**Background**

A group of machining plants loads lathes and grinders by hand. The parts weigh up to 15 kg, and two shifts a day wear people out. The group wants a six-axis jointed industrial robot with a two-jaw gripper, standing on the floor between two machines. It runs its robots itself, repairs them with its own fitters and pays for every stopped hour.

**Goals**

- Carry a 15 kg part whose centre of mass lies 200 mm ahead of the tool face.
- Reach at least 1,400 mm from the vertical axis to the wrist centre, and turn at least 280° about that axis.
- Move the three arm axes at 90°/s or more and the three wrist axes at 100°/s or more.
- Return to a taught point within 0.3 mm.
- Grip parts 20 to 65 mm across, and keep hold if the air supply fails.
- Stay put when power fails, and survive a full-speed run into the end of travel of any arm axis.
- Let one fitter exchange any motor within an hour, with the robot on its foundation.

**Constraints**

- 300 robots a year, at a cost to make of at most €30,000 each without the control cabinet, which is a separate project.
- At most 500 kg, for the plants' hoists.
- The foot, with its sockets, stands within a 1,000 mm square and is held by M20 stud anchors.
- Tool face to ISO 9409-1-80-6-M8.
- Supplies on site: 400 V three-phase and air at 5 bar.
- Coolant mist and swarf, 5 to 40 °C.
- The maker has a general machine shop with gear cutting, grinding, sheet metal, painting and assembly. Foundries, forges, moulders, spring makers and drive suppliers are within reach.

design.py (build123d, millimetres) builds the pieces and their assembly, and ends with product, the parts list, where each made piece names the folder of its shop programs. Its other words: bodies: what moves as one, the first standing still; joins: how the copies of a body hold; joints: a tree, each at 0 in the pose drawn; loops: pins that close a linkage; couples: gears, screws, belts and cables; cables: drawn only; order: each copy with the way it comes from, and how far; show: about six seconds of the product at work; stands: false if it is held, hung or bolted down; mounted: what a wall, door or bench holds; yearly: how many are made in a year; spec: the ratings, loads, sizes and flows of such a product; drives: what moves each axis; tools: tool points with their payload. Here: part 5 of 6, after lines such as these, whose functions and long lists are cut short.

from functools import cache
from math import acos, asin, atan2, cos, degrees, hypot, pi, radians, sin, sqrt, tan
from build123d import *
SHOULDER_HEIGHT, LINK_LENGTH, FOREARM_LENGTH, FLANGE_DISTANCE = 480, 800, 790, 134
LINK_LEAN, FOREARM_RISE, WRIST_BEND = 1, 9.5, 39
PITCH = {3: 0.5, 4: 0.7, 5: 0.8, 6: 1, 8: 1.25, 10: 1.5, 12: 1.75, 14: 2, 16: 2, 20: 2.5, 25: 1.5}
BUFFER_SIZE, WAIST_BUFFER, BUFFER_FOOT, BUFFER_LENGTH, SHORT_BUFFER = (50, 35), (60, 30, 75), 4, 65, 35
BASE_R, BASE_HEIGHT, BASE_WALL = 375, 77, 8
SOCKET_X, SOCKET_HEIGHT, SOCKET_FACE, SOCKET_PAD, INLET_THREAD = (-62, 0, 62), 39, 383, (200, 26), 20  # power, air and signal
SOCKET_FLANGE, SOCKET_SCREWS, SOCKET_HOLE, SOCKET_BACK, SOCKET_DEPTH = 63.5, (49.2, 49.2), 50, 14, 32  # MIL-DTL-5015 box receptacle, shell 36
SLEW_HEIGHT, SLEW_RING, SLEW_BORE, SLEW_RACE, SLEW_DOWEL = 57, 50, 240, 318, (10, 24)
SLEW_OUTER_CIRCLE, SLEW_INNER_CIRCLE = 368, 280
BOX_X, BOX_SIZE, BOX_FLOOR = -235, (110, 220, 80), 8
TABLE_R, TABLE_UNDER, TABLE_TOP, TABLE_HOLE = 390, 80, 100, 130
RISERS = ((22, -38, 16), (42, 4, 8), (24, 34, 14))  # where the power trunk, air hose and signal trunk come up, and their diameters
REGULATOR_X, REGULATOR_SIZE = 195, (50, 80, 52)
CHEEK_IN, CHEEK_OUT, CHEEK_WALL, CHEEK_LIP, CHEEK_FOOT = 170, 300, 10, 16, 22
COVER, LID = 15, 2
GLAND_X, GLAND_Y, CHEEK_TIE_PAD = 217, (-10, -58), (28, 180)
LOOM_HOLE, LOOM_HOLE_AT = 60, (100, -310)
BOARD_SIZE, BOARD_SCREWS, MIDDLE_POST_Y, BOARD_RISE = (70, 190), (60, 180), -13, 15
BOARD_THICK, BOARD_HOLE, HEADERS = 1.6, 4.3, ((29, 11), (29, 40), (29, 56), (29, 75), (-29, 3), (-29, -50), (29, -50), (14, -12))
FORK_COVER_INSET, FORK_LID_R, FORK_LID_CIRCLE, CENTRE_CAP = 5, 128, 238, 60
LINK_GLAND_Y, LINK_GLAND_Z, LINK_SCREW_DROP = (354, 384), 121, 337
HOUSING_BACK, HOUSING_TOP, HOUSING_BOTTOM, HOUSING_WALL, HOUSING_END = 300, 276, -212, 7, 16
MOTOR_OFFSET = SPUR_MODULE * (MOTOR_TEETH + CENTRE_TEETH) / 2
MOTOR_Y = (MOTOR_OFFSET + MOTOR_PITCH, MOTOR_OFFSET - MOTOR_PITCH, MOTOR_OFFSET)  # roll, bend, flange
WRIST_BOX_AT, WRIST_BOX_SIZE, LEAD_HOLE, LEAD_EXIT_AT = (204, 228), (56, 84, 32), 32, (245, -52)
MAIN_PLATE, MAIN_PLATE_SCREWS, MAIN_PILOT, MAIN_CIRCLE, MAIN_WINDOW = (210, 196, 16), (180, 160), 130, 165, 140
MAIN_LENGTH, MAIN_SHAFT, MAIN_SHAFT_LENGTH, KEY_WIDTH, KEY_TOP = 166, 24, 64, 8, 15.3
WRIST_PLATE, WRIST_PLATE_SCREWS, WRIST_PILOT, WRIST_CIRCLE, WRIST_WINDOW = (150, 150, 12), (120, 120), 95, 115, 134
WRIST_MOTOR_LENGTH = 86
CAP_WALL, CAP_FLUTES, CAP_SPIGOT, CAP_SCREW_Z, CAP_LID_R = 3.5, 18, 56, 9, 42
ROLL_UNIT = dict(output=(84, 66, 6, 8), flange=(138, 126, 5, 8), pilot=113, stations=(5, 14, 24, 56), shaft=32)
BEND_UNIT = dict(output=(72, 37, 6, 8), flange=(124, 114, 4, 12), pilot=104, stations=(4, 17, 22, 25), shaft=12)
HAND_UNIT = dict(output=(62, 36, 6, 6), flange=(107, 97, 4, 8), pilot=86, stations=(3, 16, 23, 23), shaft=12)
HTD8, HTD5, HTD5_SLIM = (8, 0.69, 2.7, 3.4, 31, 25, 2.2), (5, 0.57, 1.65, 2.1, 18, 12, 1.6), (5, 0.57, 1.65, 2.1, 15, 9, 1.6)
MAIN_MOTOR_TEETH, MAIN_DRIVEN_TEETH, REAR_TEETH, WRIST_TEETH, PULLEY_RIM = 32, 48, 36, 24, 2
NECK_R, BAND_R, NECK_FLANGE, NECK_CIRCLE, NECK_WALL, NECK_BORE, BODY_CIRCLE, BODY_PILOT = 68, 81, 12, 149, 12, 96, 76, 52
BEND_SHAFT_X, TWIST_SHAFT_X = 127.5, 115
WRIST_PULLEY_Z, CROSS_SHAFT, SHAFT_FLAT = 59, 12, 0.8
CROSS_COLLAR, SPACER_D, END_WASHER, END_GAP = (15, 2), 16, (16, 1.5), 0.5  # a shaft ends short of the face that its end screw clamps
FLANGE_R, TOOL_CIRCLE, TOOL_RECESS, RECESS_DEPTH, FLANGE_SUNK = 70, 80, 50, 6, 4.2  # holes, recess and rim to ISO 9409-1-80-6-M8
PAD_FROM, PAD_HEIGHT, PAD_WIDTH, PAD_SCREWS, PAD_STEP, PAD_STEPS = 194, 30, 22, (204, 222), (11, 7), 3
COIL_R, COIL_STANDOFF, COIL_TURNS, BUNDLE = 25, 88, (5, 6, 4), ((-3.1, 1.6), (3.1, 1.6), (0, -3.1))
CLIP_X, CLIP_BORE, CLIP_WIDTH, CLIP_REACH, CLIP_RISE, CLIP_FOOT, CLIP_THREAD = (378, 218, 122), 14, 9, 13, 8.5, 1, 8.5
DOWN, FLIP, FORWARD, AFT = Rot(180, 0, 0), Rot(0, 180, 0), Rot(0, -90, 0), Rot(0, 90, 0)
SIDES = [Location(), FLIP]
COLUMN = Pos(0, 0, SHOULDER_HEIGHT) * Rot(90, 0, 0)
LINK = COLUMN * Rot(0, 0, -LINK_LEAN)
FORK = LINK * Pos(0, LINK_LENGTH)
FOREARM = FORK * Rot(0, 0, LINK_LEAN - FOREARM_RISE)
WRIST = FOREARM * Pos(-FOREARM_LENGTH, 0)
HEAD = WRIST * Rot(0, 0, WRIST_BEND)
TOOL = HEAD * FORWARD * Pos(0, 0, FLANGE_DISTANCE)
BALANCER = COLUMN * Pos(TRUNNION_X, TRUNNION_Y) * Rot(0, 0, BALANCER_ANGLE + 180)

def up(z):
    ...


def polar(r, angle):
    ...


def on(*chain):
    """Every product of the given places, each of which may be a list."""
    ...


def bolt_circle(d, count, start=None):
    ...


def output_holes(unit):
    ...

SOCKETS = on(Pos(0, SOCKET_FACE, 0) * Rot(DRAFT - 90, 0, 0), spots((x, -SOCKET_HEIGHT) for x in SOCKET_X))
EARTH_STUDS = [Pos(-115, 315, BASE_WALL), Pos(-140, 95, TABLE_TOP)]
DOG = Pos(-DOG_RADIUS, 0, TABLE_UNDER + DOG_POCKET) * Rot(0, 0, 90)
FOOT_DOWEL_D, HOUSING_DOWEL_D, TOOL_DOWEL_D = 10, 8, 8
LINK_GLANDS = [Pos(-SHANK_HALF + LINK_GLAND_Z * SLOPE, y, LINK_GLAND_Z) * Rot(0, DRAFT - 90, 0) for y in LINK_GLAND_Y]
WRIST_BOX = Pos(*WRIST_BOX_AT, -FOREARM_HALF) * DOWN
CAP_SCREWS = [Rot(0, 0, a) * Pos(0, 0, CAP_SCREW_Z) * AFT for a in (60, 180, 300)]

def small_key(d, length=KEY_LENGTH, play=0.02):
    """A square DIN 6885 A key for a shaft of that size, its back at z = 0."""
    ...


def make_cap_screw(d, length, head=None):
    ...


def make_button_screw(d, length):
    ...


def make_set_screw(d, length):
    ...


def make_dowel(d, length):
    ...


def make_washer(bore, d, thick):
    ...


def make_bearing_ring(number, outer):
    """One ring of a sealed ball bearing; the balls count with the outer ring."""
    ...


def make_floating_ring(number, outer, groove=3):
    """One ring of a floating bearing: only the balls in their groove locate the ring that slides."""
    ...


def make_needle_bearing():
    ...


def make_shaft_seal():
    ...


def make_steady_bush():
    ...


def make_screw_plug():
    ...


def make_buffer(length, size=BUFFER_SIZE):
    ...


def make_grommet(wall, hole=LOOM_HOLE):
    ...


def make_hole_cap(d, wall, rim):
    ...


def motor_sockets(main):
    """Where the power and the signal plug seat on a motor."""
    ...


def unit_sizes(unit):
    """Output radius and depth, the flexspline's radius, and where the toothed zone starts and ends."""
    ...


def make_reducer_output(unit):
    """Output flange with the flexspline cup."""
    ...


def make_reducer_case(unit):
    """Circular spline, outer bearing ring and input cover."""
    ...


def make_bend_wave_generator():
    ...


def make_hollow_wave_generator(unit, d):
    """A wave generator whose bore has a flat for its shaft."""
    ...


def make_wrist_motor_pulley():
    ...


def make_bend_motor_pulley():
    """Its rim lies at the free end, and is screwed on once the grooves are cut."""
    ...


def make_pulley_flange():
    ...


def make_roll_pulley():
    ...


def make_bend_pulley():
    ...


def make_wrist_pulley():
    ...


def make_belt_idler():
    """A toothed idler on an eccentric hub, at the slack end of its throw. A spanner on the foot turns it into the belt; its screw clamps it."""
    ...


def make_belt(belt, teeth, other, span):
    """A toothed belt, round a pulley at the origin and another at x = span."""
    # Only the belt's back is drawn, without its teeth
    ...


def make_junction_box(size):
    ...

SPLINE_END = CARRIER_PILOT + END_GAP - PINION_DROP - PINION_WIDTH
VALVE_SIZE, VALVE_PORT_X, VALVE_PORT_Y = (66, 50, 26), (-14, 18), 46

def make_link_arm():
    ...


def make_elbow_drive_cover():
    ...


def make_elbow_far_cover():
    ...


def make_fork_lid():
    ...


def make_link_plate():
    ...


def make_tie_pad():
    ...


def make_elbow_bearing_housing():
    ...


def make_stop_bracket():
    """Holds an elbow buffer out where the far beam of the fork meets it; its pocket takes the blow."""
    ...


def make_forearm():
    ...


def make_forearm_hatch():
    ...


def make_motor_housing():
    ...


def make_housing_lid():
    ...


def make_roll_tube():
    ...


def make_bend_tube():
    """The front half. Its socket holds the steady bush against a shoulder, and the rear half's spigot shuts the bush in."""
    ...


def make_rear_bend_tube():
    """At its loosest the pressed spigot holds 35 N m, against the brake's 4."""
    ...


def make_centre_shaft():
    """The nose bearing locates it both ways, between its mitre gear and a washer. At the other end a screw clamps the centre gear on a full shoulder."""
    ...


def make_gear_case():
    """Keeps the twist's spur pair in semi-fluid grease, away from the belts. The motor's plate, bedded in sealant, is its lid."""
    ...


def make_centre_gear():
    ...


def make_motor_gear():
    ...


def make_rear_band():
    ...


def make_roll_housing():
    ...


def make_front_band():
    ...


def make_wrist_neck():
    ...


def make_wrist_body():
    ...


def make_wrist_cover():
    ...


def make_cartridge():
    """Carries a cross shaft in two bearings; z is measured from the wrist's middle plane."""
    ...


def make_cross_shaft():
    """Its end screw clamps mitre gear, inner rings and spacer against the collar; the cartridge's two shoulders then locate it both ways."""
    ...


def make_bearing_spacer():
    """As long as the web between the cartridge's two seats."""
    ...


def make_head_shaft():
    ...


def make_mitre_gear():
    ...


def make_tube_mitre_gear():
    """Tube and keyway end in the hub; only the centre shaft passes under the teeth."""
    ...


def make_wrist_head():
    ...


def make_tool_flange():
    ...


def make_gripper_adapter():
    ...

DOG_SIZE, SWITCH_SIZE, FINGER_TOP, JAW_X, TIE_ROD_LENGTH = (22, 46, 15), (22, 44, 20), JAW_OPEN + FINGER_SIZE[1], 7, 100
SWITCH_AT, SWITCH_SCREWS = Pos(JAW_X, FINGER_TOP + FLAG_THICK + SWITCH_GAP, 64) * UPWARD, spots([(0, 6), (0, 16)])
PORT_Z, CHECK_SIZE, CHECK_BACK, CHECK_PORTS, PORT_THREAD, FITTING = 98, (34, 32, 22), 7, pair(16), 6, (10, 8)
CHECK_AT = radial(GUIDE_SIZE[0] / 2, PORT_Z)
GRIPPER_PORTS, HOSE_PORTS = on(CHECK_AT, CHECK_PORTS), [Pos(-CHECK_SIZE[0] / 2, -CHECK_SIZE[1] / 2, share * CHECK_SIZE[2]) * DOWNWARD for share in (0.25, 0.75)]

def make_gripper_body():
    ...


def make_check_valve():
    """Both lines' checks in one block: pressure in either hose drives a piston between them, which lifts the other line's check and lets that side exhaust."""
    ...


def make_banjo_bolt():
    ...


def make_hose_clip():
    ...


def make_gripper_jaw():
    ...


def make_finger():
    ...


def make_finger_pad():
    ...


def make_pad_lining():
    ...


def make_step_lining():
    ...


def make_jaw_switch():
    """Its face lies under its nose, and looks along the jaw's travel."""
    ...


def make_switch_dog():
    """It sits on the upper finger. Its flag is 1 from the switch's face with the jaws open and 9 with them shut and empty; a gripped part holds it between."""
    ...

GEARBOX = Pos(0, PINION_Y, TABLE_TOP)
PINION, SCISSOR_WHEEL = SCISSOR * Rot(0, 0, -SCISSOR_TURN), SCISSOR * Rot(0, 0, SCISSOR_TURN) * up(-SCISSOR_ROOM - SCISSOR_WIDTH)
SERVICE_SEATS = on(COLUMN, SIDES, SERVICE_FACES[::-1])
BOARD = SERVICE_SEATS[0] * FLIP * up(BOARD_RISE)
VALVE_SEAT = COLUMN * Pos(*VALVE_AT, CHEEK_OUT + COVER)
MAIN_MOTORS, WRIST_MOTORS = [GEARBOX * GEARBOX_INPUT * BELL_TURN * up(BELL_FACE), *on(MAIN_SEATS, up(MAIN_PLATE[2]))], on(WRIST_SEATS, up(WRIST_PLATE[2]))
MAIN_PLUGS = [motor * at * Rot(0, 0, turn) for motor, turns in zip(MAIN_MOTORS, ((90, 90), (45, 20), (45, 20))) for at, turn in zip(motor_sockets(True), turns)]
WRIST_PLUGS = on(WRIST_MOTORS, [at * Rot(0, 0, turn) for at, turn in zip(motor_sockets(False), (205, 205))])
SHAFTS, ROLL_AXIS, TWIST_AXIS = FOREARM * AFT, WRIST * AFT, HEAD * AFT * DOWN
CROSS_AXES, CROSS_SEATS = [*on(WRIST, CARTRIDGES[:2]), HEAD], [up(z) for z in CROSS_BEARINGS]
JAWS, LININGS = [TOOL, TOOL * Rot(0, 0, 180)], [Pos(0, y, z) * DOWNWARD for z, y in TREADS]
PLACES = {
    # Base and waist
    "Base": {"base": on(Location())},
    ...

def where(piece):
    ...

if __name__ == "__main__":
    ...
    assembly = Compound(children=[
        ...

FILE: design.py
        *[at * make_cap_screw(8, 25) for at in where("Elbow trunnion screw")],  # Elbow trunnion screw
        *[at * make_elbow_bearing_housing() for at in where("Elbow bearing housing")],  # Elbow bearing housing
        *[at * make_cap_screw(8, 25) for at in where("Elbow housing screw")],  # Elbow housing screw
        *[at * make_floating_ring(6014, True) for at in where("Elbow bearing outer")],  # Elbow bearing outer
        *[at * make_floating_ring(6014, False) for at in where("Elbow bearing inner")],  # Elbow bearing inner
        *[at * make_link_arm() for at in where("Link arm")],  # Link arm
        *[at * make_elbow_drive_cover() for at in where("Elbow drive cover")],  # Elbow drive cover

        *[at * make_elbow_far_cover() for at in where("Elbow far cover")],  # Elbow far cover
        *[at * make_fork_lid() for at in where("Fork lid")],  # Fork lid
        *[at * make_button_screw(5, 10) for at in where("Fork lid screw")],  # Fork lid screw
        *[at * make_hole_cap(CENTRE_CAP, LID, 6) for at in where("Centre cap")],  # Centre cap
        *[at * make_link_plate() for at in where("Link plate")],  # Link plate
        *[at * make_button_screw(5, 10) for at in where("Link plate screw")],  # Link plate screw
        *[at * make_tie_pad() for at in where("Tie pad")],  # Tie pad
        *[at * make_forearm() for at in where("Forearm")],  # Forearm
        *[at * make_grommet(8.5) for at in where("Forearm grommet")],  # Forearm grommet
        *[at * make_forearm_hatch() for at in where("Forearm hatch")],  # Forearm hatch
        *[at * make_cap_screw(5, 8) for at in where("Hatch screw")],  # Hatch screw
        *[at * make_screw_plug() for at in where("Screw plug")],  # Screw plug
        *[at * make_button_screw(5, 8) for at in where("Closing screw")],  # Closing screw
        *[at * make_motor_housing() for at in where("Motor housing")],  # Motor housing
        *[at * make_cap_screw(10, 30) for at in where("Housing screw")],  # Housing screw
        *[at * make_dowel(HOUSING_DOWEL_D, 24) for at in where("Housing dowel")],  # Housing dowel
        *[at * make_housing_lid() for at in where("Housing lid")],  # Housing lid
        *[at * make_button_screw(5, 10) for at in where("Housing lid screw")],  # Housing lid screw
        *[at * make_junction_box(WRIST_BOX_SIZE) for at in where("Wrist box")],  # Wrist box
        *[at * make_cap_screw(5, 16) for at in where("Wrist box screw")],  # Wrist box screw
        *[at * make_grommet(8, LEAD_HOLE) for at in where("Lead grommet")],  # Lead grommet
        *[at * make_stop_bracket() for at in where("Stop bracket")],  # Stop bracket
        *[at * make_cap_screw(10, 20) for at in where("Bracket screw")],  # Bracket screw
        *[at * make_buffer(SHORT_BUFFER) for at in where("Elbow buffer")],  # Elbow buffer
        *[at * make_roll_tube() for at in where("Roll tube")],  # Roll tube
        *[at * make_bend_tube() for at in where("Bend tube")],  # Bend tube
        *[at * make_rear_bend_tube() for at in where("Rear bend tube")],  # Rear bend tube
        *[at * make_centre_shaft() for at in where("Centre shaft")],  # Centre shaft
        *[at * make_bearing_ring(6006, True) for at in where("Roll tube bearing outer")],  # Roll tube bearing outer
        *[at * make_bearing_ring(6006, False) for at in where("Roll tube bearing inner")],  # Roll tube bearing inner
        *[at * make_floating_ring(6804, True, groove=1) for at in where("Pulley bearing outer")],  # Pulley bearing outer
        *[at * make_floating_ring(6804, False, groove=1) for at in where("Pulley bearing inner")],  # Pulley bearing inner
        *[at * make_needle_bearing() for at in where("Needle bearing")],  # Needle bearing
        *[at * make_shaft_seal() for at in where("Shaft seal")],  # Shaft seal
        *[at * make_steady_bush() for at in where("Steady bush")],  # Steady bush
        *[at * make_roll_pulley() for at in where("Roll pulley")],  # Roll pulley
        *[at * make_bend_pulley() for at in where("Bend pulley")],  # Bend pulley
        *[at * make_wrist_motor_pulley() for at in where("Wrist motor pulley")],  # Wrist motor pulley
        *[at * make_bend_motor_pulley() for at in where("Bend motor pulley")],  # Bend motor pulley
        *[at * make_pulley_flange() for at in where("Pulley flange")],  # Pulley flange
        *[at * make_button_screw(4, 8) for at in where("Pulley flange screw")],  # Pulley flange screw
        *[at * small_key(CROSS_SHAFT) for at in where("Parallel key")],  # Parallel key
        *[at * make_set_screw(5, 6) for at in where("Rear set screw")],  # Rear set screw
        *[at * make_belt(HTD5, REAR_TEETH, REAR_TEETH, MOTOR_Y[0]) for at in where("Roll belt")],  # Roll belt
        *[at * make_belt(HTD5, REAR_TEETH, REAR_TEETH, -MOTOR_Y[1]) for at in where("Bend belt")],  # Bend belt
        *[at * make_gear_case() for at in where("Gear case")],  # Gear case
        *[at * make_cap_screw(4, 10) for at in where("Gear case screw")],  # Gear case screw
        *[at * make_motor_gear() for at in where("Motor gear")],  # Motor gear
        *[at * make_set_screw(4, 4) for at in where("Gear set screw")],  # Gear set screw
        *[at * make_centre_gear() for at in where("Centre gear")],  # Centre gear
        *[at * make_washer(5.3, *END_WASHER) for at in where("Gear washer")],  # Gear washer
        *[at * make_cap_screw(5, 12) for at in where("Gear screw")],  # Gear screw
        *[at * make_rear_band() for at in where("Rear band")],  # Rear band
        *[at * make_cap_screw(8, 30) for at in where("Rear band screw")],  # Rear band screw
        *[at * make_roll_housing() for at in where("Roll housing")],  # Roll housing
        *[at * make_reducer_case(ROLL_UNIT) for at in where("Roll reducer case")],  # Roll reducer case
        *[at * make_reducer_output(ROLL_UNIT) for at in where("Roll flexspline")],  # Roll flexspline
        *[at * make_hollow_wave_generator(ROLL_UNIT, 30) for at in where("Roll wave generator")],  # Roll wave generator
        *[at * make_cap_screw(5, 55) for at in where("Roll case screw")],  # Roll case screw
        *[at * make_front_band() for at in where("Front band")],  # Front band
        *[at * make_cap_screw(6, 25) for at in where("Front band screw")],  # Front band screw
        *[at * make_cap_screw(6, 8) for at in where("Zero screw")],  # Zero screw
        *[at * make_wrist_neck() for at in where("Wrist neck")],  # Wrist neck
        *[at * make_cap_screw(5, 20) for at in where("Neck screw")],  # Neck screw
        *[at * make_bearing_ring(6004, True) for at in where("Neck bearing outer")],  # Neck bearing outer
        *[at * make_bearing_ring(6004, False) for at in where("Neck bearing inner")],  # Neck bearing inner
        *[at * make_wrist_body() for at in where("Wrist body")],  # Wrist body
        *[at * make_cap_screw(8, 25) for at in where("Wrist body screw")],  # Wrist body screw
        *[at * make_wrist_cover() for at in where("Wrist cover")],  # Wrist cover
        *[at * make_cap_screw(6, 20) for at in where("Wrist cover screw")],  # Wrist cover screw
        *[at * make_cartridge() for at in where("Cartridge")],  # Cartridge
        *[at * make_cap_screw(4, 12) for at in where("Cartridge screw")],  # Cartridge screw
        *[at * make_bearing_ring(6001, True) for at in where("Shaft bearing outer")],  # Shaft bearing outer
        *[at * make_bearing_ring(6001, False) for at in where("Shaft bearing inner")],  # Shaft bearing inner
        *[at * make_cross_shaft() for at in where("Cross shaft")],  # Cross shaft
        *[at * make_bearing_spacer() for at in where("Bearing spacer")],  # Bearing spacer
        *[at * make_washer(4.3, *END_WASHER) for at in where("Cross shaft washer")],  # Cross shaft washer
        *[at * make_cap_screw(4, 12) for at in where("Cross shaft screw")],  # Cross shaft screw
        *[at * make_mitre_gear() for at in where("Mitre gear")],  # Mitre gear
        *[at * make_tube_mitre_gear() for at in where("Tube mitre gear")],  # Tube mitre gear
        *[at * make_set_screw(5, 5) for at in where("Mitre set screw")],  # Mitre set screw
        *[at * make_wrist_pulley() for at in where("Wrist pulley")],  # Wrist pulley
        *[at * make_set_screw(5, 8) for at in where("Pulley set screw")],  # Pulley set screw
        *[at * make_belt(HTD5_SLIM, WRIST_TEETH, WRIST_TEETH, BEND_SHAFT_X) for at in where("Bend side belt")],  # Bend side belt
        *[at * make_belt(HTD5_SLIM, WRIST_TEETH, WRIST_TEETH, TWIST_SHAFT_X) for at in where("Twist side belt")],  # Twist side belt
        *[at * make_belt_idler() for at in where("Belt idler")],  # Belt idler
        *[at * make_cap_screw(6, 25) for at in where("Idler screw")],  # Idler screw
        *[at * make_reducer_case(BEND_UNIT) for at in where("Bend reducer case")],  # Bend reducer case
        *[at * make_reducer_output(BEND_UNIT) for at in where("Bend flexspline")],  # Bend flexspline
        *[at * make_bend_wave_generator() for at in where("Bend wave generator")],  # Bend wave generator
        *[at * make_cap_screw(4, 16) for at in where("Bend case screw")],  # Bend case screw
        *[at * make_washer(6.4, 12, 1.6) for at in where("Bend output washer")],  # Bend output washer
        *[at * make_cap_screw(6, 16) for at in where("Bend output screw")],  # Bend output screw
        *[at * make_wrist_head() for at in where("Wrist head")],  # Wrist head
        *[at * make_set_screw(6, 10) for at in where("Grease plug")],  # Grease plug
        *[at * make_bearing_ring(6810, True) for at in where("Head bearing outer")],  # Head bearing outer
        *[at * make_bearing_ring(6810, False) for at in where("Head bearing inner")],  # Head bearing inner
        *[at * make_head_shaft() for at in where("Head shaft")],  # Head shaft
        *[at * make_reducer_case(HAND_UNIT) for at in where("Twist reducer case")],  # Twist reducer case
        *[at * make_reducer_output(HAND_UNIT) for at in where("Twist flexspline")],  # Twist flexspline
        *[at * make_hollow_wave_generator(HAND_UNIT, CROSS_SHAFT) for at in where("Twist wave generator")],  # Twist wave generator
        *[at * make_cap_screw(4, 16) for at in where("Twist case screw")],  # Twist case screw
        *[at * make_tool_flange() for at in where("Tool flange")],  # Tool flange
        *[at * make_cap_screw(6, 12, 4) for at in where("Flange screw")],  # Flange screw
        *[at * make_dowel(TOOL_DOWEL_D, 24) for at in where("Tool dowel")],  # Tool dowel
        *[at * make_gripper_adapter() for at in where("Gripper adapter")],  # Gripper adapter
        *[at * make_cap_screw(8, 25) for at in where("Adapter screw")],  # Adapter screw
        *[at * make_gripper_body() for at in where("Gripper body")],  # Gripper body
        *[at * make_gripper_jaw() for at in where("Gripper upper jaw")],  # Gripper upper jaw
        *[at * make_gripper_jaw() for at in where("Gripper lower jaw")],  # Gripper lower jaw
        *[at * make_check_valve() for at in where("Check valve")],  # Check valve
        *[at * make_banjo_bolt() for at in where("Banjo bolt")],  # Banjo bolt
        *[at * make_hose_clip() for at in where("Hose clip")],  # Hose clip
        *[at * make_cap_screw(4, 8) for at in where("Clip screw")],  # Clip screw
        *[at * make_cap_screw(6, 100) for at in where("Tie screw")],  # Tie screw
        *[at * make_finger() for at in where("Finger")],  # Finger
        *[at * make_finger_pad() for at in where("Finger pad")],  # Finger pad
        *[at * make_pad_lining() for at in where("Pad lining")],  # Pad lining
        *[at * make_step_lining() for at in where("Step lining")],  # Step lining
        *[at * make_cap_screw(5, 20) for at in where("Pad screw")],  # Pad screw
        *[at * make_switch_dog() for at in where("Switch dog")],  # Switch dog
        *[at * make_cap_screw(6, 35) for at in where("Upper finger screw")],  # Upper finger screw
        *[at * make_button_screw(6, 25) for at in where("Lower finger screw")],  # Lower finger screw
        *[at * make_jaw_switch() for at in where("Jaw switch")],  # Jaw switch
        *[at * make_cap_screw(4, 25) for at in where("Switch screw")],  # Switch screw
    ])

# The foundry gives the aluminium castings their T6 treatment
CAST, ALU, HARD_ALU, SHEET, STEEL, ALLOY = "aluminium A356", "aluminium 6061-T6", "aluminium 7075-T6", "aluminium 5052-H32", "steel C45", "alloy steel 42CrMo4"
ORANGE, BLACK, BLACKENED = "#e23a0c paint", "black paint", "blackened steel"
SLEWING_RING = "sealed, preloaded crossed-roller slewing bearing 424 x 240 x 57, ground outer gear m4 z104, with centring bore 318 H7 and dowel hole"
WAIST_GEARBOX = "right-angle planetary gearbox, frame 105, 25:1, 2 arcmin, 240 N m (400 peak, 625 emergency stop), taper-roller output bearings for 12 kN radial, with motor flange and splined shaft"
MAIN_MOTOR = "servo motor 3 kW 9.5 N m (28 peak) 3000 rpm, 0.93 N m/A, with 24 V 20 N m brake, tachometer and resolver"
WRIST_MOTOR = "servo motor 0.75 kW 2.4 N m (7 peak) 3000 rpm, 0.8 N m/A, with keyed shaft 19 x 40, shaft seal, 24 V 4 N m brake, tachometer and resolver"
SHOULDER_REDUCER = "strain wave reducer unit size 65, 100:1, 1236 N m (2990 peak), sealed, with crossed-roller bearing"
ELBOW_REDUCER = "strain wave reducer unit size 50, 100:1, 611 N m (1274 peak), sealed, with crossed-roller bearing"
ROLL_REDUCER = "hollow strain wave reducer unit size 32, 100:1, 137 N m (333 peak), sealed, with crossed-roller bearing"
BEND_REDUCER = "flat strain wave reducer unit size 32, 100:1, 96 N m (233 peak), sealed, with input shaft"
TWIST_REDUCER = "flat strain wave reducer unit size 25, 100:1, 47 N m (110 peak), sealed, with input bore"
GAS_SPRING = "hydropneumatic counterbalance cylinder, pulling, 6 kN, stroke 240, with accumulator"
VALVE = "5/2 double solenoid valve G1/8, 24 V 2 W, with push-in fittings"
GRIPPER = "parallel gripper with double-acting air cylinder 45 x 26, geared down to both jaws by rack and pinion, 2 x 8 mm, 1000 N a jaw at 5 bar"
REDUCER_RATIO = 100


def made(folder, material, finish):
    return {"folder": folder, "material": material, "finish": finish}


def screw(name):
    """Class 8.8, and 12.9 on the reducers; each is fitted with medium threadlocker. In the castings M16 is tightened to 90 kN, M14 to 65, M6 to 14 and M4 to 4."""
    return {"bought": name, "finish": "zinc steel"}


def bought(name, finish, grams, threads=None):
    return {"bought": name, "finish": finish, "grams": grams, **({"threads": threads} if threads else {}), **({"material": "rubber"} if "rubber" in finish else {})}


def point(at, x=0, y=0, z=0):
    return [round(v, 3) for v in (at * Pos(x, y, z)).position]


def way(at, x=0, y=0, z=1):
    return [round(v, 6) for v in ((at * Pos(x, y, z)).position - at.position).normalized()]


def tapped(places, d, depth, pitch=None):
    return [{"male": False, "d": d, "pitch": pitch or PITCH[d], "from": point(at), "to": point(at, z=-depth)} for at in on(places)]


def stud(d, length, pitch=1.5):
    return [{"male": True, "d": d, "pitch": pitch, "from": [0, 0, 0], "to": [0, 0, -length]}]


def motor_threads(circle, d, depth, length, main):
    return tapped(on(DOWN, bolt_circle(circle, 4, 0)), d, depth) + tapped(on(up(length), CAP_SCREWS, up(CAP_SPIGOT)), 4, 9) + tapped(motor_sockets(main), 16 if main else 12, 9, 1)


def output_threads(unit):
    return tapped(on(DOWN, output_holes(unit)), unit["output"][2], unit_sizes(unit)[1] - 1)


def copies(*names):
    """Copy names: "Pin" is all of them, "Pin-2" one, and "Pin-3..6" a run."""
    out = []
    for name in names:
        piece, _, run = name.partition("-")
        first, _, last = (run or f"1..{len(where(piece))}").partition("..")
        out += [f"{piece}-{k}" for k in range(int(first), int(last or first) + 1)]
    return out


def place_of(copy):
    piece, _, number = copy.partition("-")
    return where(piece)[int(number) - 1]


def bodies():
    out = {}
    for piece, carriers in PLACES.items():
        for copy, body in zip(copies(piece), (body for body, places in carriers.items() for _ in places)):
            out.setdefault(body, []).append(copy)
    return out


def hinge(name, carrier, at, moves=None, limits=None):
    return {"name": name, "type": "hinge", "on": carrier, "moves": moves or name, "at": point(at), "axis": way(at), **({"range": limits} if limits else {})}


def geared(follows, drive, ratio, follower, driver, **words):
    return {"follows": follows, "drive": drive, "ratio": ratio, "between": [follower, driver], **words}


def belted(follows, drive, follower, driver, belt):
    return {"follows": follows, "drive": drive, "between": [follower, driver], "belt": belt}


def joined(how, these, those):
    these, those = copies(these), copies(those)
    return [[a, those[k * len(those) // len(these)], how] for k, a in enumerate(these)]


# Order of assembly
def first(*names):
    return [{"put": copies(*names)}]


def put(*names, side=1, travel=60, along=None):
    """One step; the pieces come along the first one's own Z unless another way is given."""
    names = copies(*names)
    return [{"put": names, "from": along or way(place_of(names[0]), z=side), "travel": travel}]


def each(*names, side=1, travel=60):
    """Pieces that come along their own Z: a step for each way."""
    ways = {}
    for copy in copies(*names):
        ways.setdefault((copy.partition("-")[0], *way(place_of(copy), z=side)), []).append(copy)
    return [{"put": group, "from": list(key[1:]), "travel": travel} for key, group in ways.items()]


def aside(name, steps, along, travel):
    """A group built on the bench, then fitted."""
    return [{"group": name, "steps": steps}, {"put": ["@" + name], "from": along, "travel": travel}]


def run(piece, k, count):
    return f"{piece}-{(k - 1) * count + 1}..{k * count}"


def reducer(joint):
    return f"{joint} reducer case", f"{joint} flexspline", f"{joint} wave generator"


def rings(bearing, k=1):
    return f"{bearing} outer-{k}", f"{bearing} inner-{k}"


def motor(size, k):
    rotor = "Twist motor rotor" if (size, k) == ("Wrist", 3) else f"{size} motor rotor-{k}"
    return first(*[f"{size} motor {part}-{k}" for part in ("stator", "brake", "resolver", "shield") if f"{size} motor {part}" in PLACES], rotor)


def motor_cap(size, k, lid):
    return put(f"{size} motor cap-{k}", travel=160) + each(f"Cap lid-{lid}", run("Cap screw", lid, 3))


def fit_motor(size, k, plate, lid, wheel):
    bench = motor(size, k) + wheel + put(f"{size} motor plate-{plate}", side=-1, travel=110) + each(run(f"{size} motor screw", plate, 4)) + motor_cap(size, k, lid)
    return (aside(f"{size} motor {k}".lower(), bench, way(place_of(f"{size} motor stator-{k}")), 120) + each(run(f"{size} plate washer", plate, 4), run(f"{size} plate screw", plate, 4))
            + each(run(f"{size} motor plug", k, 2), travel=20))


def fit_far_side(joint, travel):
    bench = first(f"{joint} trunnion") + put(*rings(f"{joint} bearing"))
    return (each(f"{joint} output washer", f"{joint} output screw", travel=travel) + aside(f"{joint} bearing".lower(), bench, way(place_of(f"{joint} trunnion-1")), travel)
            + each(f"{joint} trunnion screw", f"{joint} bearing housing", f"{joint} housing screw", travel=150))


def fit_cartridge(k, pulley):
    bench = (first(f"Cartridge-{k}") + put(*rings("Shaft bearing", 2 * k - 1), side=-1) + put(f"Bearing spacer-{k}") + put(*rings("Shaft bearing", 2 * k)) + put(f"Cross shaft-{k}")
             + bent_way([f"Parallel key-{2 * k - 1}"], CROSS_AXES[k - 1], (-5, 0, 0), (0, 0, -30)) + put(f"Mitre gear-{k}", side=-1)
             + each(f"Cross shaft washer-{k}", f"Cross shaft screw-{k}", f"Mitre set screw-{k}", f"Parallel key-{2 * k}") + (each(f"Wrist pulley-{k}", f"Pulley set screw-{k}") if pulley else []))
    return aside(f"cartridge {k}", bench, way(CROSS_AXES[k - 1]), 70) + each(run("Cartridge screw", k, 4))


def side_belt(name, k):
    """The belt goes on first, then the pulley whose rim lies outside it."""
    return put(name) + put(f"Wrist pulley-{k}", side=-1) + each(f"Pulley set screw-{k}", travel=30)


def hub_end(k):
    return each(f"Hub washer-{k - 1}", f"Hub screw-{k}")


def finger(k):
    bench = first(f"Finger-{k}") + put(f"Finger pad-{k}", along=way(JAWS[k - 1], 0, -1, 0)) + each(run("Pad screw", k, 2), f"Pad lining-{k}", run("Step lining", k, PAD_STEPS))
    return aside(f"finger {k}", bench, way(JAWS[k - 1], 0, 1, 0), 60)


def bent_way(names, at, *moves):
    """A piece that comes in by several straight moves, given in a link's frame from its place outward."""
    return [{"put": names, "path": [[round(v, 3) for v in (at * Pos(*move)).position - at.position] for move in moves]}]


ABOVE, AHEAD, BEHIND = [0, 0, 1], way(SHAFTS, z=-1), way(SHAFTS)
WAIST_DRIVE_STEPS = (
    first("Waist gearbox case", "Waist gearbox input", "Waist gearbox output") + aside("pinion", first("Waist pinion") + each("Scissor pin-1"), way(PINION, z=-1), 60)
    + put("Scissor spring", side=-1) + aside("scissor wheel", first("Scissor wheel") + each("Scissor pin-2"), way(PINION, z=-1), 60) + put("Scissor carrier", side=-1) + each("Hub screw-1")
    + aside("main motor 1", motor("Main", 1) + motor_cap("Main", 1, 1), way(MAIN_MOTORS[0]), 90) + each("Waist motor screw"))
COLUMN_STEPS = (
    first("Turntable") + aside("waist dog", first("Waist dog") + each("Waist buffer", "Buffer screw-1..2", travel=90), way(DOG, z=-1), 60)
    + each("Dog screw", "Distribution box", "Pressure regulator", "Box screw", "Earth washer-2", "Earth screw-2", "Grease nipple-1..2", "Blanking screw", travel=100)
    + aside("near cheek", first("Column cheek-1") + put("Gauge segment", side=-1) + each("Segment screw", "Gauge block-1", "Gauge screw-1..2"), ABOVE, 60)
    + put("Column cheek-2", along=ABOVE) + each("Foot dowel", "Foot screw", "Loom grommet") + put("Balancer lug", along=[1, 0, 0], travel=250) + each("Lug screw")
    + put("Stop post", "Rear stop post", along=ABOVE, travel=620) + each("Stop post screw", "Shoulder buffer", "Buffer screw-3..6", travel=90)
    + [{"group": "waist drive", "steps": WAIST_DRIVE_STEPS}] + bent_way(["@waist drive"], GEARBOX, (0, 0, 120), (0, 150, 0))
    + [step for piece in ("Gearbox washer", "Gearbox screw") for k, x in ((1, -64), (2, 64)) for step in bent_way(copies(run(piece, k, 2)), GEARBOX, (0, 0, 75), (x, 0, 0), (0, 200, 0))]
    + each("Mesh pin", "Mesh screw", travel=110))
BALANCER_STEPS = first("Balancer cylinder", "Balancer accumulator", "Balancer rod") + each("Eye bush", "Trunnion bush")
LINK_STEPS = first("Link arm") + aside("balancer", BALANCER_STEPS, way(BALANCER, -1, 0, 0), 120) + put("Crank pin", travel=330) + each("Crank washer", "Crank screw")
WRIST_STEPS = (
    first("Wrist body") + put(*rings("Shaft bearing", 7), travel=120)
    + aside("centre shaft", first("Centre shaft") + each("Parallel key-7", "Mitre gear-4", "Mitre set screw-4"), BEHIND, 130) + each("Gear washer-2", "Gear screw-2")
    + aside("head", first("Wrist head") + put(*rings("Head bearing")) + each("Grease plug"), way(TWIST_AXIS), 160)
    + put(*reducer("Bend")) + each("Bend case screw", "Bend output washer", "Bend output screw", travel=100)
    + bent_way(["Mitre gear-5"], HEAD, (20, 0, 0), (0, 0, 100))
    + aside("head shaft", first("Head shaft") + put(*rings("Shaft bearing", 8), side=-1) + put(*rings("Shaft bearing", 9)) + each("Parallel key-8"), way(TWIST_AXIS), 110)
    + each("Mitre set screw-5") + put(*reducer("Twist"), side=-1) + each("Twist case screw", "Tool flange", "Flange screw")
    + aside("neck", first("Wrist neck") + put(*rings("Neck bearing"), side=-1) + aside("bend tube", first("Bend tube") + each("Steady bush", "Rear bend tube"), BEHIND, 170)
            + each("Parallel key-9") + each("Shaft seal-1", "Tube mitre gear", side=-1) + each("Mitre set screw-6"), BEHIND, 980)
    + each("Wrist body screw", travel=140) + fit_cartridge(1, True) + fit_cartridge(2, False) + fit_cartridge(3, True)
    + side_belt("Bend side belt", 4) + side_belt("Twist side belt", 2) + each("Belt idler", "Idler screw", "Wrist cover", "Wrist cover screw", "Screw plug-3", "Grease nipple-3"))
ORDER = (
    first("Base") + each("Power socket", "Signal socket", "Socket screw", "Air inlet", "Trunk guard", "Guard screw", "Earth washer-1", "Earth screw-1", "Rim seal", travel=90)
    + aside("slewing ring", first("Slewing gear ring", "Slewing inner ring") + each("Gear ring dowel", side=-1), ABOVE, 80) + each("Gear ring screw", travel=90)
    # The column comes down on two guide studs. The scissor wheel enters the ring first; half a degree of turn winds it up, and the pinion follows
    + aside("column", COLUMN_STEPS, ABOVE, 100) + each("Turntable screw", "Access cap", "Cable entry")
    + aside("link arm", LINK_STEPS, ABOVE, 700)
    + put(*reducer("Shoulder"), travel=170) + each("Shoulder case screw", travel=130) + fit_far_side("Shoulder", 500)
    # The lids and service plates are still off, so a hand guides each main belt onto its motor's pulley
    + put("Main driven pulley-1") + hub_end(4) + put("Shoulder belt") + put("Column cover") + put("Waist cover", travel=340) + each("Cover screw-1..16")
    + each("Main motor plug-1..2", travel=20) + fit_motor("Main", 2, 1, 2, put("Main motor pulley-1") + hub_end(2))
    + put("Forearm", along=ABOVE, travel=480) + put(*reducer("Elbow"), travel=140) + each("Elbow case screw", travel=90) + fit_far_side("Elbow", 270)
    + put("Main driven pulley-2") + hub_end(5) + put("Elbow belt") + each("Elbow drive cover", "Elbow far cover", "Cover screw-17..28")
    + fit_motor("Main", 3, 2, 3, put("Main motor pulley-2") + hub_end(3))
    + each("Housing dowel") + aside("motor housing", first("Motor housing") + put(*rings("Roll tube bearing"), side=-1), BEHIND, 80) + each("Housing screw", travel=170)
    + each("Stop bracket", "Bracket screw", "Elbow buffer", "Buffer screw-7..8")
    + put("Rear band", side=-1) + each("Rear band screw") + put("Roll tube", side=-1, travel=720) + put("Roll housing", side=-1, travel=80)
    + put(*reducer("Roll"), side=-1, travel=80) + each("Roll case screw", travel=80) + put("Front band", side=-1) + each("Front band screw") + each("Parallel key-11", travel=90)
    + [{"group": "roll pulley", "steps": first("Roll pulley") + put(*rings("Pulley bearing"))}] + bent_way(["@roll pulley"], FOREARM, (28, 0, 0), (0, 0, 140)) + each("Rear set screw-3", travel=90)
    + bent_way(["Roll belt-1"], FOREARM, (20, 0, 0), (0, 0, 140)) + fit_motor("Wrist", 1, 1, 4, put("Wrist motor pulley-1") + each("Rear set screw-1"))
    + bent_way(["Bend belt-1"], FOREARM, (0, 0, 140)) + fit_motor("Wrist", 2, 2, 5, [])
    + [{"group": "bend motor pulley", "steps": first("Bend motor pulley") + each("Pulley flange", "Pulley flange screw")}]
    + bent_way(["@bend motor pulley"], FOREARM, (-62, 0, 0), (0, 0, 62), (28, 0, 0), (0, 0, 80)) + each("Rear set screw-2", travel=90)
    + aside("wrist", WRIST_STEPS, AHEAD, 840) + [step for k, at in enumerate(bolt_circle(120, 8, 0)) for step in bent_way([f"Neck screw-{k + 1}"], ROLL_AXIS, (0, 0, -24), at.position)]
    + bent_way(["Parallel key-10"], FOREARM, (0, -8, 0), (18, 0, 0), (0, 0, 100))
    + bent_way(["Bend pulley-1"], FOREARM, (52, 0, 0), (0, MOTOR_OFFSET, 0), (60, 0, 0)) + each("Rear set screw-4", travel=30)
    + aside("gear case", first("Gear case") + each("Shaft seal-2", "Needle bearing"), BEHIND, 60) + each("Gear case screw", "Centre gear", "Gear washer-1", "Gear screw-1")
    + fit_motor("Wrist", 3, 3, 6, put("Motor gear") + each("Gear set screw"))
    + put("Valve body", "Valve solenoid") + each("Valve screw", "Wrist box", "Wrist box screw", "Lead grommet")
    + aside("board", first("Board plate") + each("Board post", "Board post screw", "Terminal board", "Board screw"), way(SERVICE_SEATS[0]), 60)
    + each("Balancer pivot", "Pivot set screw", "Arch lid", "Arch lid screw", "Service plate", "Service plate screw", "Lifting eye", "Cable gland")
    + each("Fork lid", "Fork lid screw", "Centre cap", "Link plate", "Link plate screw", "Gauge block-2", "Gauge screw-3..4", "Tie pad")
    + each("Forearm grommet", "Forearm hatch", "Hatch screw", "Screw plug-1..2", "Zero screw", "Closing screw", "Sight cap")
    + bent_way(["Housing lid-1"], FOREARM, (0, 0, 4), (0, 520, 0)) + each("Housing lid screw")
    + each("Tool dowel", "Gripper adapter", "Adapter screw")
    + aside("gripper", first("Gripper body", "Gripper upper jaw", "Gripper lower jaw") + each("Check valve", "Banjo bolt"), way(TOOL), 60) + each("Tie screw", travel=180)
    + finger(1) + finger(2) + put("Switch dog", along=way(TOOL, 0, 1, 0)) + each("Upper finger screw", "Lower finger screw", "Jaw switch", "Switch screw", "Hose clip", "Clip screw"))


def lead(d, finish, *runs):
    """A cable through runs of (body, frame, points); a point is (x, y, z), or has its direction as well."""
    stops = [(body, Vector(point(at, *p[:3])), way(at, *p[3:]) if p[3:] else None) for body, at, *points in runs for p in points]
    through = []
    for k, (body, p, direction) in enumerate(stops):
        before, after = p - stops[max(k - 1, 0)][1], stops[min(k + 1, len(stops) - 1)][1] - p
        mean = before * after.length ** 2 + after * before.length ** 2 if before.length and after.length else before + after
        through.append([body, list(p), direction or [round(v, 3) for v in mean.normalized()]])
    return {"d": d, "finish": finish, "through": through}


def into_plug(body, plug, thread):
    return body, plug, (1.3 * thread, 0, 1.2 * thread, -1, 0, 0)


def from_base(k, *then):
    """From a socket, under the guard and the slewing ring, round the well that takes up the waist's turn, and up through the turntable."""
    x, r, (*riser, d) = SOCKET_X[k], 74 + 17 * k, RISERS[k]
    z = BASE_WALL + d / 2 + 0.5
    well = [(*polar(r, a), z, *polar(1, a + 90), 0) for a in ((170, 220, 270) if k else (170,))]
    climb = [(-37, -50, 31, 3, -1, 1), (67, -15, 50, -1, 2, 1), (72, -39, 20, 0, 5, 1)][k]
    return [("base", SOCKETS[k], (0, 13 if x else 0, -SOCKET_BACK, 0, 0, -1)), ("base", FLOOR, (0.85 * x, 316, z, -x / 120, -1, 0), (0.35 * x, 240, z, 0, -1, 0), (0.35 * x, 160, z, 0, -1, 0), *well),
            ("column", FLOOR, climb, (*riser, TABLE_TOP, 0, 0, 1), *then)]


def trunk(k):
    x, y, d = RISERS[k]
    return lead(d, RUBBER, *from_base(k, (x - 58, y, 158, -1, 0, 0), (BOX_X + BOX_SIZE[0] / 2, y, 150, -1, 0, 0)))


def out_of_box(side, x, z):
    """From the distribution box into the near (1) or far (-1) cheek, at (x, z) from the middle of its loom hole."""
    hole = side * LOOM_HOLE_AT[0] + x
    middle = [(-40, -85 + x, 165 + z)] if side > 0 else []
    return ("column", FLOOR, (BOX_X + BOX_SIZE[0] / 2, -side * 85 + side * x, 160 + z, 1, 0, 0), *middle,
            (hole, -side * (CHEEK_IN - 5), SHOULDER_HEIGHT + LOOM_HOLE_AT[1] + z, 0, -side, 0), (hole, -side * (CHEEK_IN + 15), SHOULDER_HEIGHT + LOOM_HOLE_AT[1] + z, 0, -side, 0))


def column_motor_lead(motor, k):
    side, y = 2 * motor - 1, GLAND_Y[1 - k]
    outside = [(220, -88, 364), (180, -122, 378), (60, -118, 385), (15, -128, 398)] if k == 0 else [(240, -45, 368), (244, -105, 380), (190, -140, 392), (100, -140, 412)]
    if motor == 0:
        outside = [(136, -100, 372)] if k == 0 else [(165, -100, 386)]
    return lead(10 - 2 * k, RUBBER, out_of_box(side, side * 17, 12 * k - 6),
                ("column", COLUMN * SIDES[1 - motor], (160 + 14 * k, -255, 235), (GLAND_X - 14 + 28 * k, y - 80, 228), (GLAND_X, y, 284, 0, 0, 1), (GLAND_X, y, 326, 0, 0, 1), *outside),
                into_plug("column", MAIN_PLUGS[2 * motor + k], 16))


def through_shoulder(x, y):
    """Through the far cheek and the hollow shoulder trunnion, in which the lead twists."""
    return [out_of_box(-1, x + 6, y), ("column", COLUMN, (x - 94, -240, y - 245), (x - 30, -95, y - 280), (x, y, -222, 0, 0, 1)), ("link", LINK, (x, y, -152, 0, 0, 1))]


def elbow_motor_lead(k):
    x, y = 16 * k - 8, LINK_GLAND_Y[k]
    outside = [(-140, y - 4, 215), (-50, y + 2, 275), (-10, y + 40, 290)] if k == 0 else [(-150, y, 210), (-105, y + 18, 295)]
    return lead(10 - 2 * k, RUBBER, *through_shoulder(x, -8),
                ("link", LINK, (x, -8, 15, 0, 0, 1), (x, 68, 104), (x, 130, LINK_GLAND_Z, 0, 1, 0), (x - 30, y - 70, LINK_GLAND_Z, 0, 1, 0)), ("link", LINK * LINK_GLANDS[k], (0, 0, -14, 0, 0, 1), (0, 0, 26, 0, 0, 1)),
                ("link", LINK, (-183, y, 162, 0, 0, 1), *outside), into_plug("link", MAIN_PLUGS[4 + k], 16))


def wrist_loom(k):
    x = 16 * k - 8
    return lead(12, RUBBER, *through_shoulder(x, 8), ("link", LINK, (x, 50, -112, 0, 1, 0), (x, 105, -121, 0, 1, 0), (x, 540, -121, 0, 1, 0)),
                ("link", FORK, (x, -130, -154), (x, -42, -165, 0, 1, 0), (x, 2, -121, 0, 0, 1)),
                ("forearm", FOREARM, (x, 4, -74, 0, 0, 1), (x - 8, 48, -30), (x - 32, 125, -x), (-12, 182, -x, 1, 1, 0), (50, 226, -22 - x), (115, 243 + x, -84),
                 (WRIST_BOX_AT[0] - WRIST_BOX_SIZE[0] / 2, WRIST_BOX_AT[1] + 8 + x, -102, 1, 0, 0)))


def wrist_power_lead(k):
    """From the wrist box's underside down inside the motor housing, ahead of the belts, and out at its foot."""
    lane, y = (1, 0, 2)[k], MOTOR_Y[k]
    shift, (exit_x, z) = 9 - 9 * lane, LEAD_EXIT_AT
    rise = [(430 - 9 * lane, -190, 70), (430 - 9 * lane, y - 120, 72, 0, 1, 0)] if lane else []
    return lead(8, RUBBER, ("forearm", FOREARM * WRIST_BOX, (shift, 0, 0, 0, 0, -1)),
                ("forearm", FOREARM, (WRIST_BOX_AT[0] + shift, WRIST_BOX_AT[1] - 38, z, 0, -1, 0), (WRIST_BOX_AT[0] + shift, -100, z, 0, -1, 0), (exit_x + shift, HOUSING_BOTTOM + 4, z, 0, -1, 0),
                 (282, -246 + shift, z + 20), (340, -236 - 6 * lane, 15 + 9 * lane), (385, -220 - 7 * lane, 52), *rise), into_plug("forearm", WRIST_PLUGS[2 * k], 12))


def wrist_signal_lead(k):
    lane, y = (0, 2, 1)[k], MOTOR_Y[k]
    fall = [(403 + 9 * lane, 235, -72), (403 + 9 * lane, y + 70, -72, 0, -1, 0)] if lane else [(402, 238, -80)]
    return lead(7, RUBBER, ("forearm", FOREARM, (WRIST_BOX_AT[0] + WRIST_BOX_SIZE[0] / 2, WRIST_BOX_AT[1] + 8 + 8 * lane, -96, 1, 0, 0), (365, 270 + 7 * lane, -82), *fall),
                into_plug("forearm", WRIST_PLUGS[2 * k + 1], 12))


def coil(k, turns, start, end):
    """Line k of the bundle, by quarter turns from one (station, standoff) to the next."""
    shift, r, pitch, points = BUNDLE[k][0], COIL_R + BUNDLE[k][1], (end[0] - start[0]) / turns, []
    for t in (quarter / 4 for quarter in range(4 * turns + 1)):
        standoff = COIL_STANDOFF + (start[1] - COIL_STANDOFF) * max(1 - t, 0) + (end[1] - COIL_STANDOFF) * max(t - turns + 1, 0)
        (c, s), clipped = polar(r, 360 * t), t in (0, turns) and standoff != COIL_STANDOFF
        points.append((start[0] + pitch * t + shift, -s, c - standoff - COIL_R, 0 if clipped else pitch / (2 * pi), -c, -s))
    return points

def to_gripper(k):
    """Over the forearm's back to the coil. Five turns (700 long or more) span the 320 that the roll asks at most, ten (1400) the 780 of bend and twist."""
    band, neck, flange = (CLIP_X[0] - CLIP_REACH, BAND_R + CLIP_RISE), (CLIP_X[1] - CLIP_REACH, NECK_R + CLIP_RISE), (-CLIP_X[2] - CLIP_REACH, FLANGE_R + CLIP_RISE)
    ends = (band, neck, (0, COIL_STANDOFF), flange)
    roll, bend, twist = (coil(k, *span) for span in zip(COIL_TURNS, ends, ends[1:]))
    over = (((-305, 114, -8), (-385, 97, -31), (-421, 62, -66)), ((-303, 117, -18), (-382, 97, -38), (-415, 61, -69)), ((-305, 116, 2), (-388, 102, -27), (-419, 66, -71)))[k]
    return [("forearm", FOREARM, *over), ("forearm", WRIST, *roll[:10]), ("wrist", WRIST, *roll[10:], *bend[1:-3]),
            *[("wrist", WRIST * Rot(0, 0, WRIST_BEND * (n + 1) / 6), p) for n, p in enumerate(bend[-3:] + twist[1:3])], ("head", HEAD, *twist[3:-5]), ("flange", HEAD, *twist[-5:])]


def backward(runs):
    return [(body, at, *[(*p[:3], *[-v for v in p[3:]]) for p in points[::-1]]) for body, at, *points in runs[::-1]]


def gripper_hose(k, loop, arm):
    return lead(6, HOSE, ("column", VALVE_SEAT, (VALVE_PORT_X[k], VALVE_PORT_Y, VALVE_SIZE[2] / 2, 0, 1, 0)), ("column", FLOOR, *loop), ("link", FLOOR, *arm), *to_gripper(k),
                ("flange", TOOL, (-64 - 6 * k, -44, 17 - 5 * k), (-44 - 10 * k, -65, 52, 1, 0, 3)), ("flange", TOOL * CHECK_AT * HOSE_PORTS[k], (0, 0, FITTING[1], 0, 0, -1)))


def round_the_back(k):
    """From the near side, round the cheek's rear edge and in between the cheek and the stop post."""
    # The leads are tied up at the turntable's rim instead of hanging beside the base, so that they pass over its plugs
    z = TABLE_TOP + 9 + 7 * k
    return [(345, -215, z), (338, -168, z), (300, -157, z, -1, 0, 0), (170, -156, z + 8, -1, 0.1, 0.3), (122, -118 - 4 * k, z + 36)]


def to_board(k):
    """Through the near cheek's loom hole to a plug on the terminal board."""
    across, rise = ((-16, 0), (4, -10), (4, -2), (2, -18), (-6, -16), (-13, 10), (-3, 16), (-5, 5))[k]
    x, z = LOOM_HOLE_AT[0] + across, SHOULDER_HEIGHT + LOOM_HOLE_AT[1] + rise
    return [("column", FLOOR, (x, -155, z, 0, -1, 0), (x, -186, z, 0, -1, 0), (x + 45, -222, z + 12)), ("column", BOARD, (*HEADERS[k], 40, 0, 0, -1), (*HEADERS[k], 12, 0, 0, -1))]


FLOOR, RUBBER, HOSE, EARTH = Location(), "black rubber", "#d99a58 plastic", "green plastic"
# The cabinet fuses each rail and feeds the base's two sockets; stop buttons and gate switches drop its drive contactor and the brake rail.
#   310 V DC links, one amplifier an axis. Each amplifier's current limit (continuous / for 2 s) holds its axis to the torques under "drives", also when it is blocked:
#     waist 7.8 / 7.8 A (153:1 x 0.9; its speed is limited to 92 degrees/s as well, for the buffers), shoulder 10.2 / 26 A and elbow 5.5 / 11.4 A (150:1 x 0.8), at 0.93 N m/A, on 1.5 mm2;
#     roll 2.15 / 5.15 A and bend 1.5 / 3.64 A (100:1 x 0.8), twist 0.97 / 2.26 A (76:1 x 0.8), at 0.8 N m/A, on 0.75 mm2.
#     Power socket - power trunk - distribution box - a power lead to each main motor, and the power loom - wrist box - a lead to each wrist motor.
#   24 V 4.5 A brake rail, switched for each axis: six lines in the power trunk - distribution box - terminal board (a fuse and a 38 V clamp each) - the brake pair in each power lead.
#   24 V 5 A release rail, with a fuse of its own ahead of the stop contacts: a pair in the power trunk - distribution box - terminal board.
#     A hand-held release unit, plugged on the board in place of the six lines, frees one brake at a time from it (1 A at most).
#   Resolvers (7 V, 10 kHz), tachometers and thermistors: signal socket - signal trunk - the same boxes - a signal lead to each motor.
#   24 V 0.5 A controls: signal trunk - terminal board - a lead to each valve solenoid, to the jaw switch and to the pressure regulator.
#     The cabinet sets the grip by 0 to 10 V; the regulator's pressure sensor stops the rise there, and reports the pressure back.
#   Earth: power socket - a screw in the base; power trunk - distribution box - a screw on the turntable; a core in each power lead - the motor and its link.
#   Air, 5 bar: inlet - regulator - valve - two hoses - check valves - gripper. If the power fails the valve stays as it is; if the air fails the check valves keep the grip.
# The plugs at the boxes and the board, the earth leads' lugs and the cable ties are not drawn
CABLES = [
    trunk(0), trunk(2),
    *[column_motor_lead(motor, k) for motor in range(2) for k in range(2)],
    *[cable(k) for cable in (elbow_motor_lead, wrist_loom) for k in range(2)],
    *[cable(k) for cable in (wrist_power_lead, wrist_signal_lead) for k in range(3)],
    *[lead(7, RUBBER, ("column", FLOOR, (BOX_X + BOX_SIZE[0] / 2, -100, z, 1, 0, 0), (20, -102, z + 14)), *to_board(k)) for k, z in ((0, 150), (5, 160), (6, 170), (7, 140))],
    lead(5, RUBBER, ("column", FLOOR, (REGULATOR_X, -REGULATOR_SIZE[1] / 2, 135, 0, -1, 0), (160, -78, 138), (108, -102, 148)), *to_board(4)),
    lead(5, RUBBER, ("column", VALVE_SEAT, (-51, 46, 13, 0, 1, 0), (-60, 68, 36, 0, 0, 1), (-66, 40, 60, 0, -1, 0)), ("column", FLOOR, (128, -385, 170), (175, -368, 112), (275, -315, 108), *round_the_back(1)), *to_board(1)),
    lead(5, RUBBER, ("column", VALVE_SEAT, (51, 46, 13, 0, 1, 0)), ("column", FLOOR, (245, -320, 380), (305, -305, 385), (378, -290, 285), (378, -285, 175), (358, -255, 130), *round_the_back(2)), *to_board(2)),
    lead(8, HOSE, *from_base(1, (78, 0, 135, 1, 0, 0), (REGULATOR_X - REGULATOR_SIZE[0] / 2, 0, 135, 1, 0, 0))),
    lead(8, HOSE, ("column", FLOOR, (REGULATOR_X + REGULATOR_SIZE[0] / 2, 0, 135, 1, 0, 0), (310, -18, 116), (382, -85, 112), (380, -180, 108), (335, -270, 98), (262, -335, 98), (195, -345, 140)),
         ("column", VALVE_SEAT, (-8, -VALVE_PORT_Y, VALVE_SIZE[2] / 2, 0, 1, 0))),
    gripper_hose(0, [(159, -335, 480), (192, -335, 582), (284, -335, 628), (374, -345, 595), (417, -360, 475), (375, -385, 383), (277, -405, 323), (182, -400, 307), (85, -360, 331), (9, -355, 378), (-31, -350, 487), (-54, -335, 603)],
                 [(-66, -300, 731), (-88, -260, 876), (-108, -235, 1022), (-118, -215, 1184), (-157, -205, 1331), (-204, -125, 1424)]),
    gripper_hose(1, [(199, -335, 508), (235, -345, 605), (306, -350, 622), (382, -360, 551), (419, -372, 373), (377, -380, 258), (259, -390, 201), (160, -400, 228), (98, -380, 295), (35, -366, 358), (-32, -362, 532), (12, -345, 660)],
                 [(73, -300, 779), (119, -260, 919), (123, -235, 1066), (79, -222, 1160), (4, -205, 1274), (-87, -200, 1361), (-160, -180, 1418), (-216, -70, 1445)]),
    lead(5, RUBBER, ("flange", TOOL * SWITCH_AT, (0, SWITCH_SIZE[1] / 2, 10, 0, 1, 0)), ("flange", TOOL, (-16, 64, 20, -3, -1, 0), (-62, 4, 42, -1, -4, 0), (-76, -22, 26, -1, 0, -2)), *backward(to_gripper(2)),
         ("link", FLOOR, (-222, -110, 1428), (-177, -200, 1360), (-80, -199, 1273), (52, -214, 1180), (135, -229, 1070), (131, -250, 933), (95, -290, 743)),
         ("column", FLOOR, (52, -335, 585), (30, -345, 426), (95, -352, 300), (120, -372, 170), (172, -380, 102), (282, -328, 100), *round_the_back(0)), *to_board(3)),
    lead(4, EARTH, ("base", SOCKETS[0], (-13, 14, -SOCKET_BACK, 0, 0, -1)), ("base", EARTH_STUDS[0], (6, 0, 3, -1, 0, 0))),
    lead(4, EARTH, ("column", FLOOR, (BOX_X + BOX_SIZE[0] / 2, 95, 112, 1, 0, 0)), ("column", EARTH_STUDS[1], (-6, 0, 3, 1, 0, 0))),
]

product = {
    "name": "Six-axis industrial robot, 15 kg",
    "yearly": 300,
    "pieces": {
        "Base": made("base", "cast iron", BLACK),
        "Slewing gear ring": bought(SLEWING_RING, "steel", 19000),
        "Slewing inner ring": bought(SLEWING_RING, "steel", 13000, tapped(on(up(SLEW_HEIGHT), bolt_circle(SLEW_INNER_CIRCLE, 12)), 12, 26)),
        "Gear ring screw": screw("ISO4762 M12x50"),
        "Gear ring dowel": {"bought": "ISO2338 10x24"},
        "Power socket": bought("keyed box receptacle MIL-DTL-5015, shell 36, 27 poles, 23 A, with gasket", "nickel", 190),
        "Signal socket": bought("keyed box receptacle MIL-DTL-5015, shell 36, 66 poles, screened, with gasket", "nickel", 180),
        "Socket screw": screw("ISO4762 M4x12"),
        "Air inlet": bought("bulkhead air coupling for 8 mm hose, M20 x 1.5", "brass", 60, stud(INLET_THREAD, SOCKET_BACK)),
        "Trunk guard": made("trunk_guard", SHEET, "aluminium"),
        "Guard screw": screw("ISO7380 M5x10"),
        "Rim seal": bought("self-adhesive felt strip 4 x 3, 2315 long", "black rubber", 10),
        "Earth washer": {"bought": "ISO7089 M6"},
        "Earth screw": screw("ISO4762 M6x8"),
        "Turntable": made("turntable", ALU, ORANGE),
        "Turntable screw": screw("ISO4762 M12x40"),
        "Access cap": bought("snap-in hole cap for a 42 mm hole", "#e23a0c plastic", 9),
        "Cable entry": bought("snap-in membrane cable entry for a 130 mm hole", "black rubber", 60),
        "Grease nipple": bought("grease nipple DIN 71412 A M6", "brass", 3, stud(6, 5.5, 1)),
        "Blanking screw": screw("ISO4026 M8x8"),
        "Waist dog": made("waist_dog", STEEL, BLACKENED),
        "Dog screw": screw("ISO4762 M16x25"),
        "Waist buffer": bought("polyurethane block buffer 60 x 30 x 75 on a steel foot, 490 J, 30 kN", "black rubber", 195),
        "Buffer screw": screw("ISO4762 M8x16"),
        "Waist gearbox case": bought(WAIST_GEARBOX, "dark grey paint", 7200),
        "Waist gearbox input": bought(WAIST_GEARBOX, "steel", 400),
        "Waist gearbox output": bought(WAIST_GEARBOX, "steel", 2400, tapped(up(SPLINE_END) * DOWN, 8, 19)),
        "Gearbox washer": bought("small washer 13 x 20 x 2.5", "zinc steel", 4),
        "Gearbox screw": screw("ISO4762 M12x40"),
        "Waist motor screw": screw("ISO4762 M10x30"),
        "Mesh pin": {"bought": "ISO2338 10x80"},
        "Mesh screw": screw("ISO4026 M12x20"),
        "Waist pinion": made("waist_pinion", ALLOY, "steel"),
        "Scissor wheel": made("scissor_wheel", ALLOY, "steel"),
        "Scissor pin": bought("coiled spring pin ISO 8750, 5 x 12", BLACKENED, 1),
        "Scissor spring": made("scissor_spring", ALLOY, BLACKENED),
        "Scissor carrier": made("scissor_carrier", STEEL, "steel"),
        "Distribution box": bought("harness distribution box with keyed sockets, 30 A", "black paint", 1100),
        "Pressure regulator": bought("proportional pressure regulator 0.05 to 5 bar with pressure sensor, 24 V 3 W, 0 to 10 V, push-in fittings", "black plastic", 300),
        "Box screw": screw("ISO4762 M5x16"),
        "Column cheek": made("column_cheek", CAST, ORANGE),
        "Foot screw": screw("ISO4762 M12x30"),
        "Foot dowel": {"bought": "ISO2338 10x36"},
        "Column cover": made("column_cover", ALU, ORANGE),
        "Waist cover": made("waist_cover", ALU, ORANGE),
        "Cover screw": screw("ISO4762 M10x25"),
        "Sight cap": bought("snap-in hole cap for an 18 mm hole", "#8a6a1c plastic", 2),
        "Arch lid": made("arch_lid", SHEET, ORANGE),
        "Arch lid screw": screw("ISO7380 M5x10"),
        "Service plate": made("service_plate", SHEET, ORANGE),
        "Board plate": made("board_plate", SHEET, ORANGE),
        "Service plate screw": screw("ISO7380 M5x10"),
        "Lifting eye": bought("lifting eye bolt DIN 580 M16", "zinc steel", 280, stud(16, 27, 2)),
        "Cable gland": {"bought": "GLAND M16"},
        "Loom grommet": bought("snap-in cable grommet for a 60 mm hole, 10 mm wall", "black rubber", 12),
        "Gauge segment": made("gauge_segment", ALU, "#a8783c paint"),
        "Segment screw": screw("ISO4762 M5x12"),
        "Gauge block": made("gauge_block", STEEL, BLACKENED),
        "Gauge screw": screw("ISO4762 M6x20"),
        "Stop post": made("stop_post", ALU, BLACK),
        "Rear stop post": made("rear_stop_post", ALU, BLACK),
        "Stop post screw": screw("ISO4762 M12x35"),
        "Shoulder buffer": bought("polyurethane block buffer 50 x 35 x 65 on a steel foot, 420 J, 30 kN", "black rubber", 170),
        "Board post": bought("hexagon spacer M4 x 15, tapped through", "brass", 4, tapped(up(BOARD_RISE), 4, BOARD_RISE)),
        "Board post screw": screw("ISO7380 M4x8"),
        "Terminal board": made("terminal_board", "FR4", "green plastic"),
        "Board screw": screw("ISO4762 M4x8"),
        "Valve body": bought(VALVE, "#7d8050 paint", 220),
        "Valve solenoid": bought(VALVE, "black plastic", 90),
        "Valve screw": screw("ISO4762 M4x35"),
        "Balancer lug": made("balancer_lug", ALU, ORANGE),
        "Lug screw": screw("ISO4762 M12x35"),
        "Balancer pivot": made("balancer_pivot", ALLOY, BLACKENED),
        "Pivot set screw": screw("ISO4026 M8x25"),
        "Balancer cylinder": bought(GAS_SPRING, "black paint", 12300),
        "Balancer accumulator": bought(GAS_SPRING, "#6e1410 paint", 1200),
        "Balancer rod": bought(GAS_SPRING, "chrome", 2500),
        "Eye bush": bought("PTFE-lined wrapped bush ISO 3547, 30 x 34 x 30", "bronze", 45),
        "Trunnion bush": bought("PTFE-lined wrapped bush ISO 3547, 30 x 34 x 15", "bronze", 23),
        "Crank pin": made("crank_pin", ALLOY, BLACKENED),
        "Crank washer": bought("wide washer 10.5 x 38 x 3", "zinc steel", 24),
        "Crank screw": screw("ISO4762 M10x20"),
        "Main motor plate": made("main_motor_plate", ALU, BLACK),
        "Main plate washer": {"bought": "ISO7089 M10"},
        "Main plate screw": screw("ISO4762 M10x30"),
        "Main motor screw": screw("ISO4762 M10x20"),
        "Main motor stator": bought(MAIN_MOTOR, "black paint", 12500, motor_threads(MAIN_CIRCLE, 10, 18, MAIN_LENGTH, True)),
        "Main motor shield": bought(MAIN_MOTOR, "aluminium", 300),
        "Main motor rotor": bought(MAIN_MOTOR, "steel", 4200, tapped(up(-MAIN_SHAFT_LENGTH) * DOWN, 8, 19)),
        "Main motor brake": bought(MAIN_MOTOR, "blackened steel", 2100),
        "Main motor resolver": bought(MAIN_MOTOR, "aluminium", 600),
        "Main motor plug": bought("keyed angled motor plug, 30 A", "dark grey paint", 90, stud(16, 8, 1)),
        "Wrist motor plate": made("wrist_motor_plate", ALU, "aluminium"),
        "Wrist plate washer": {"bought": "ISO7089 M8"},
        "Wrist plate screw": screw("ISO4762 M8x25"),
        "Wrist motor screw": screw("ISO4762 M6x16"),
        "Wrist motor stator": bought(WRIST_MOTOR, "black paint", 3400, motor_threads(WRIST_CIRCLE, 6, 14, WRIST_MOTOR_LENGTH, False)),
        "Wrist motor rotor": bought(WRIST_MOTOR, "steel", 1700),
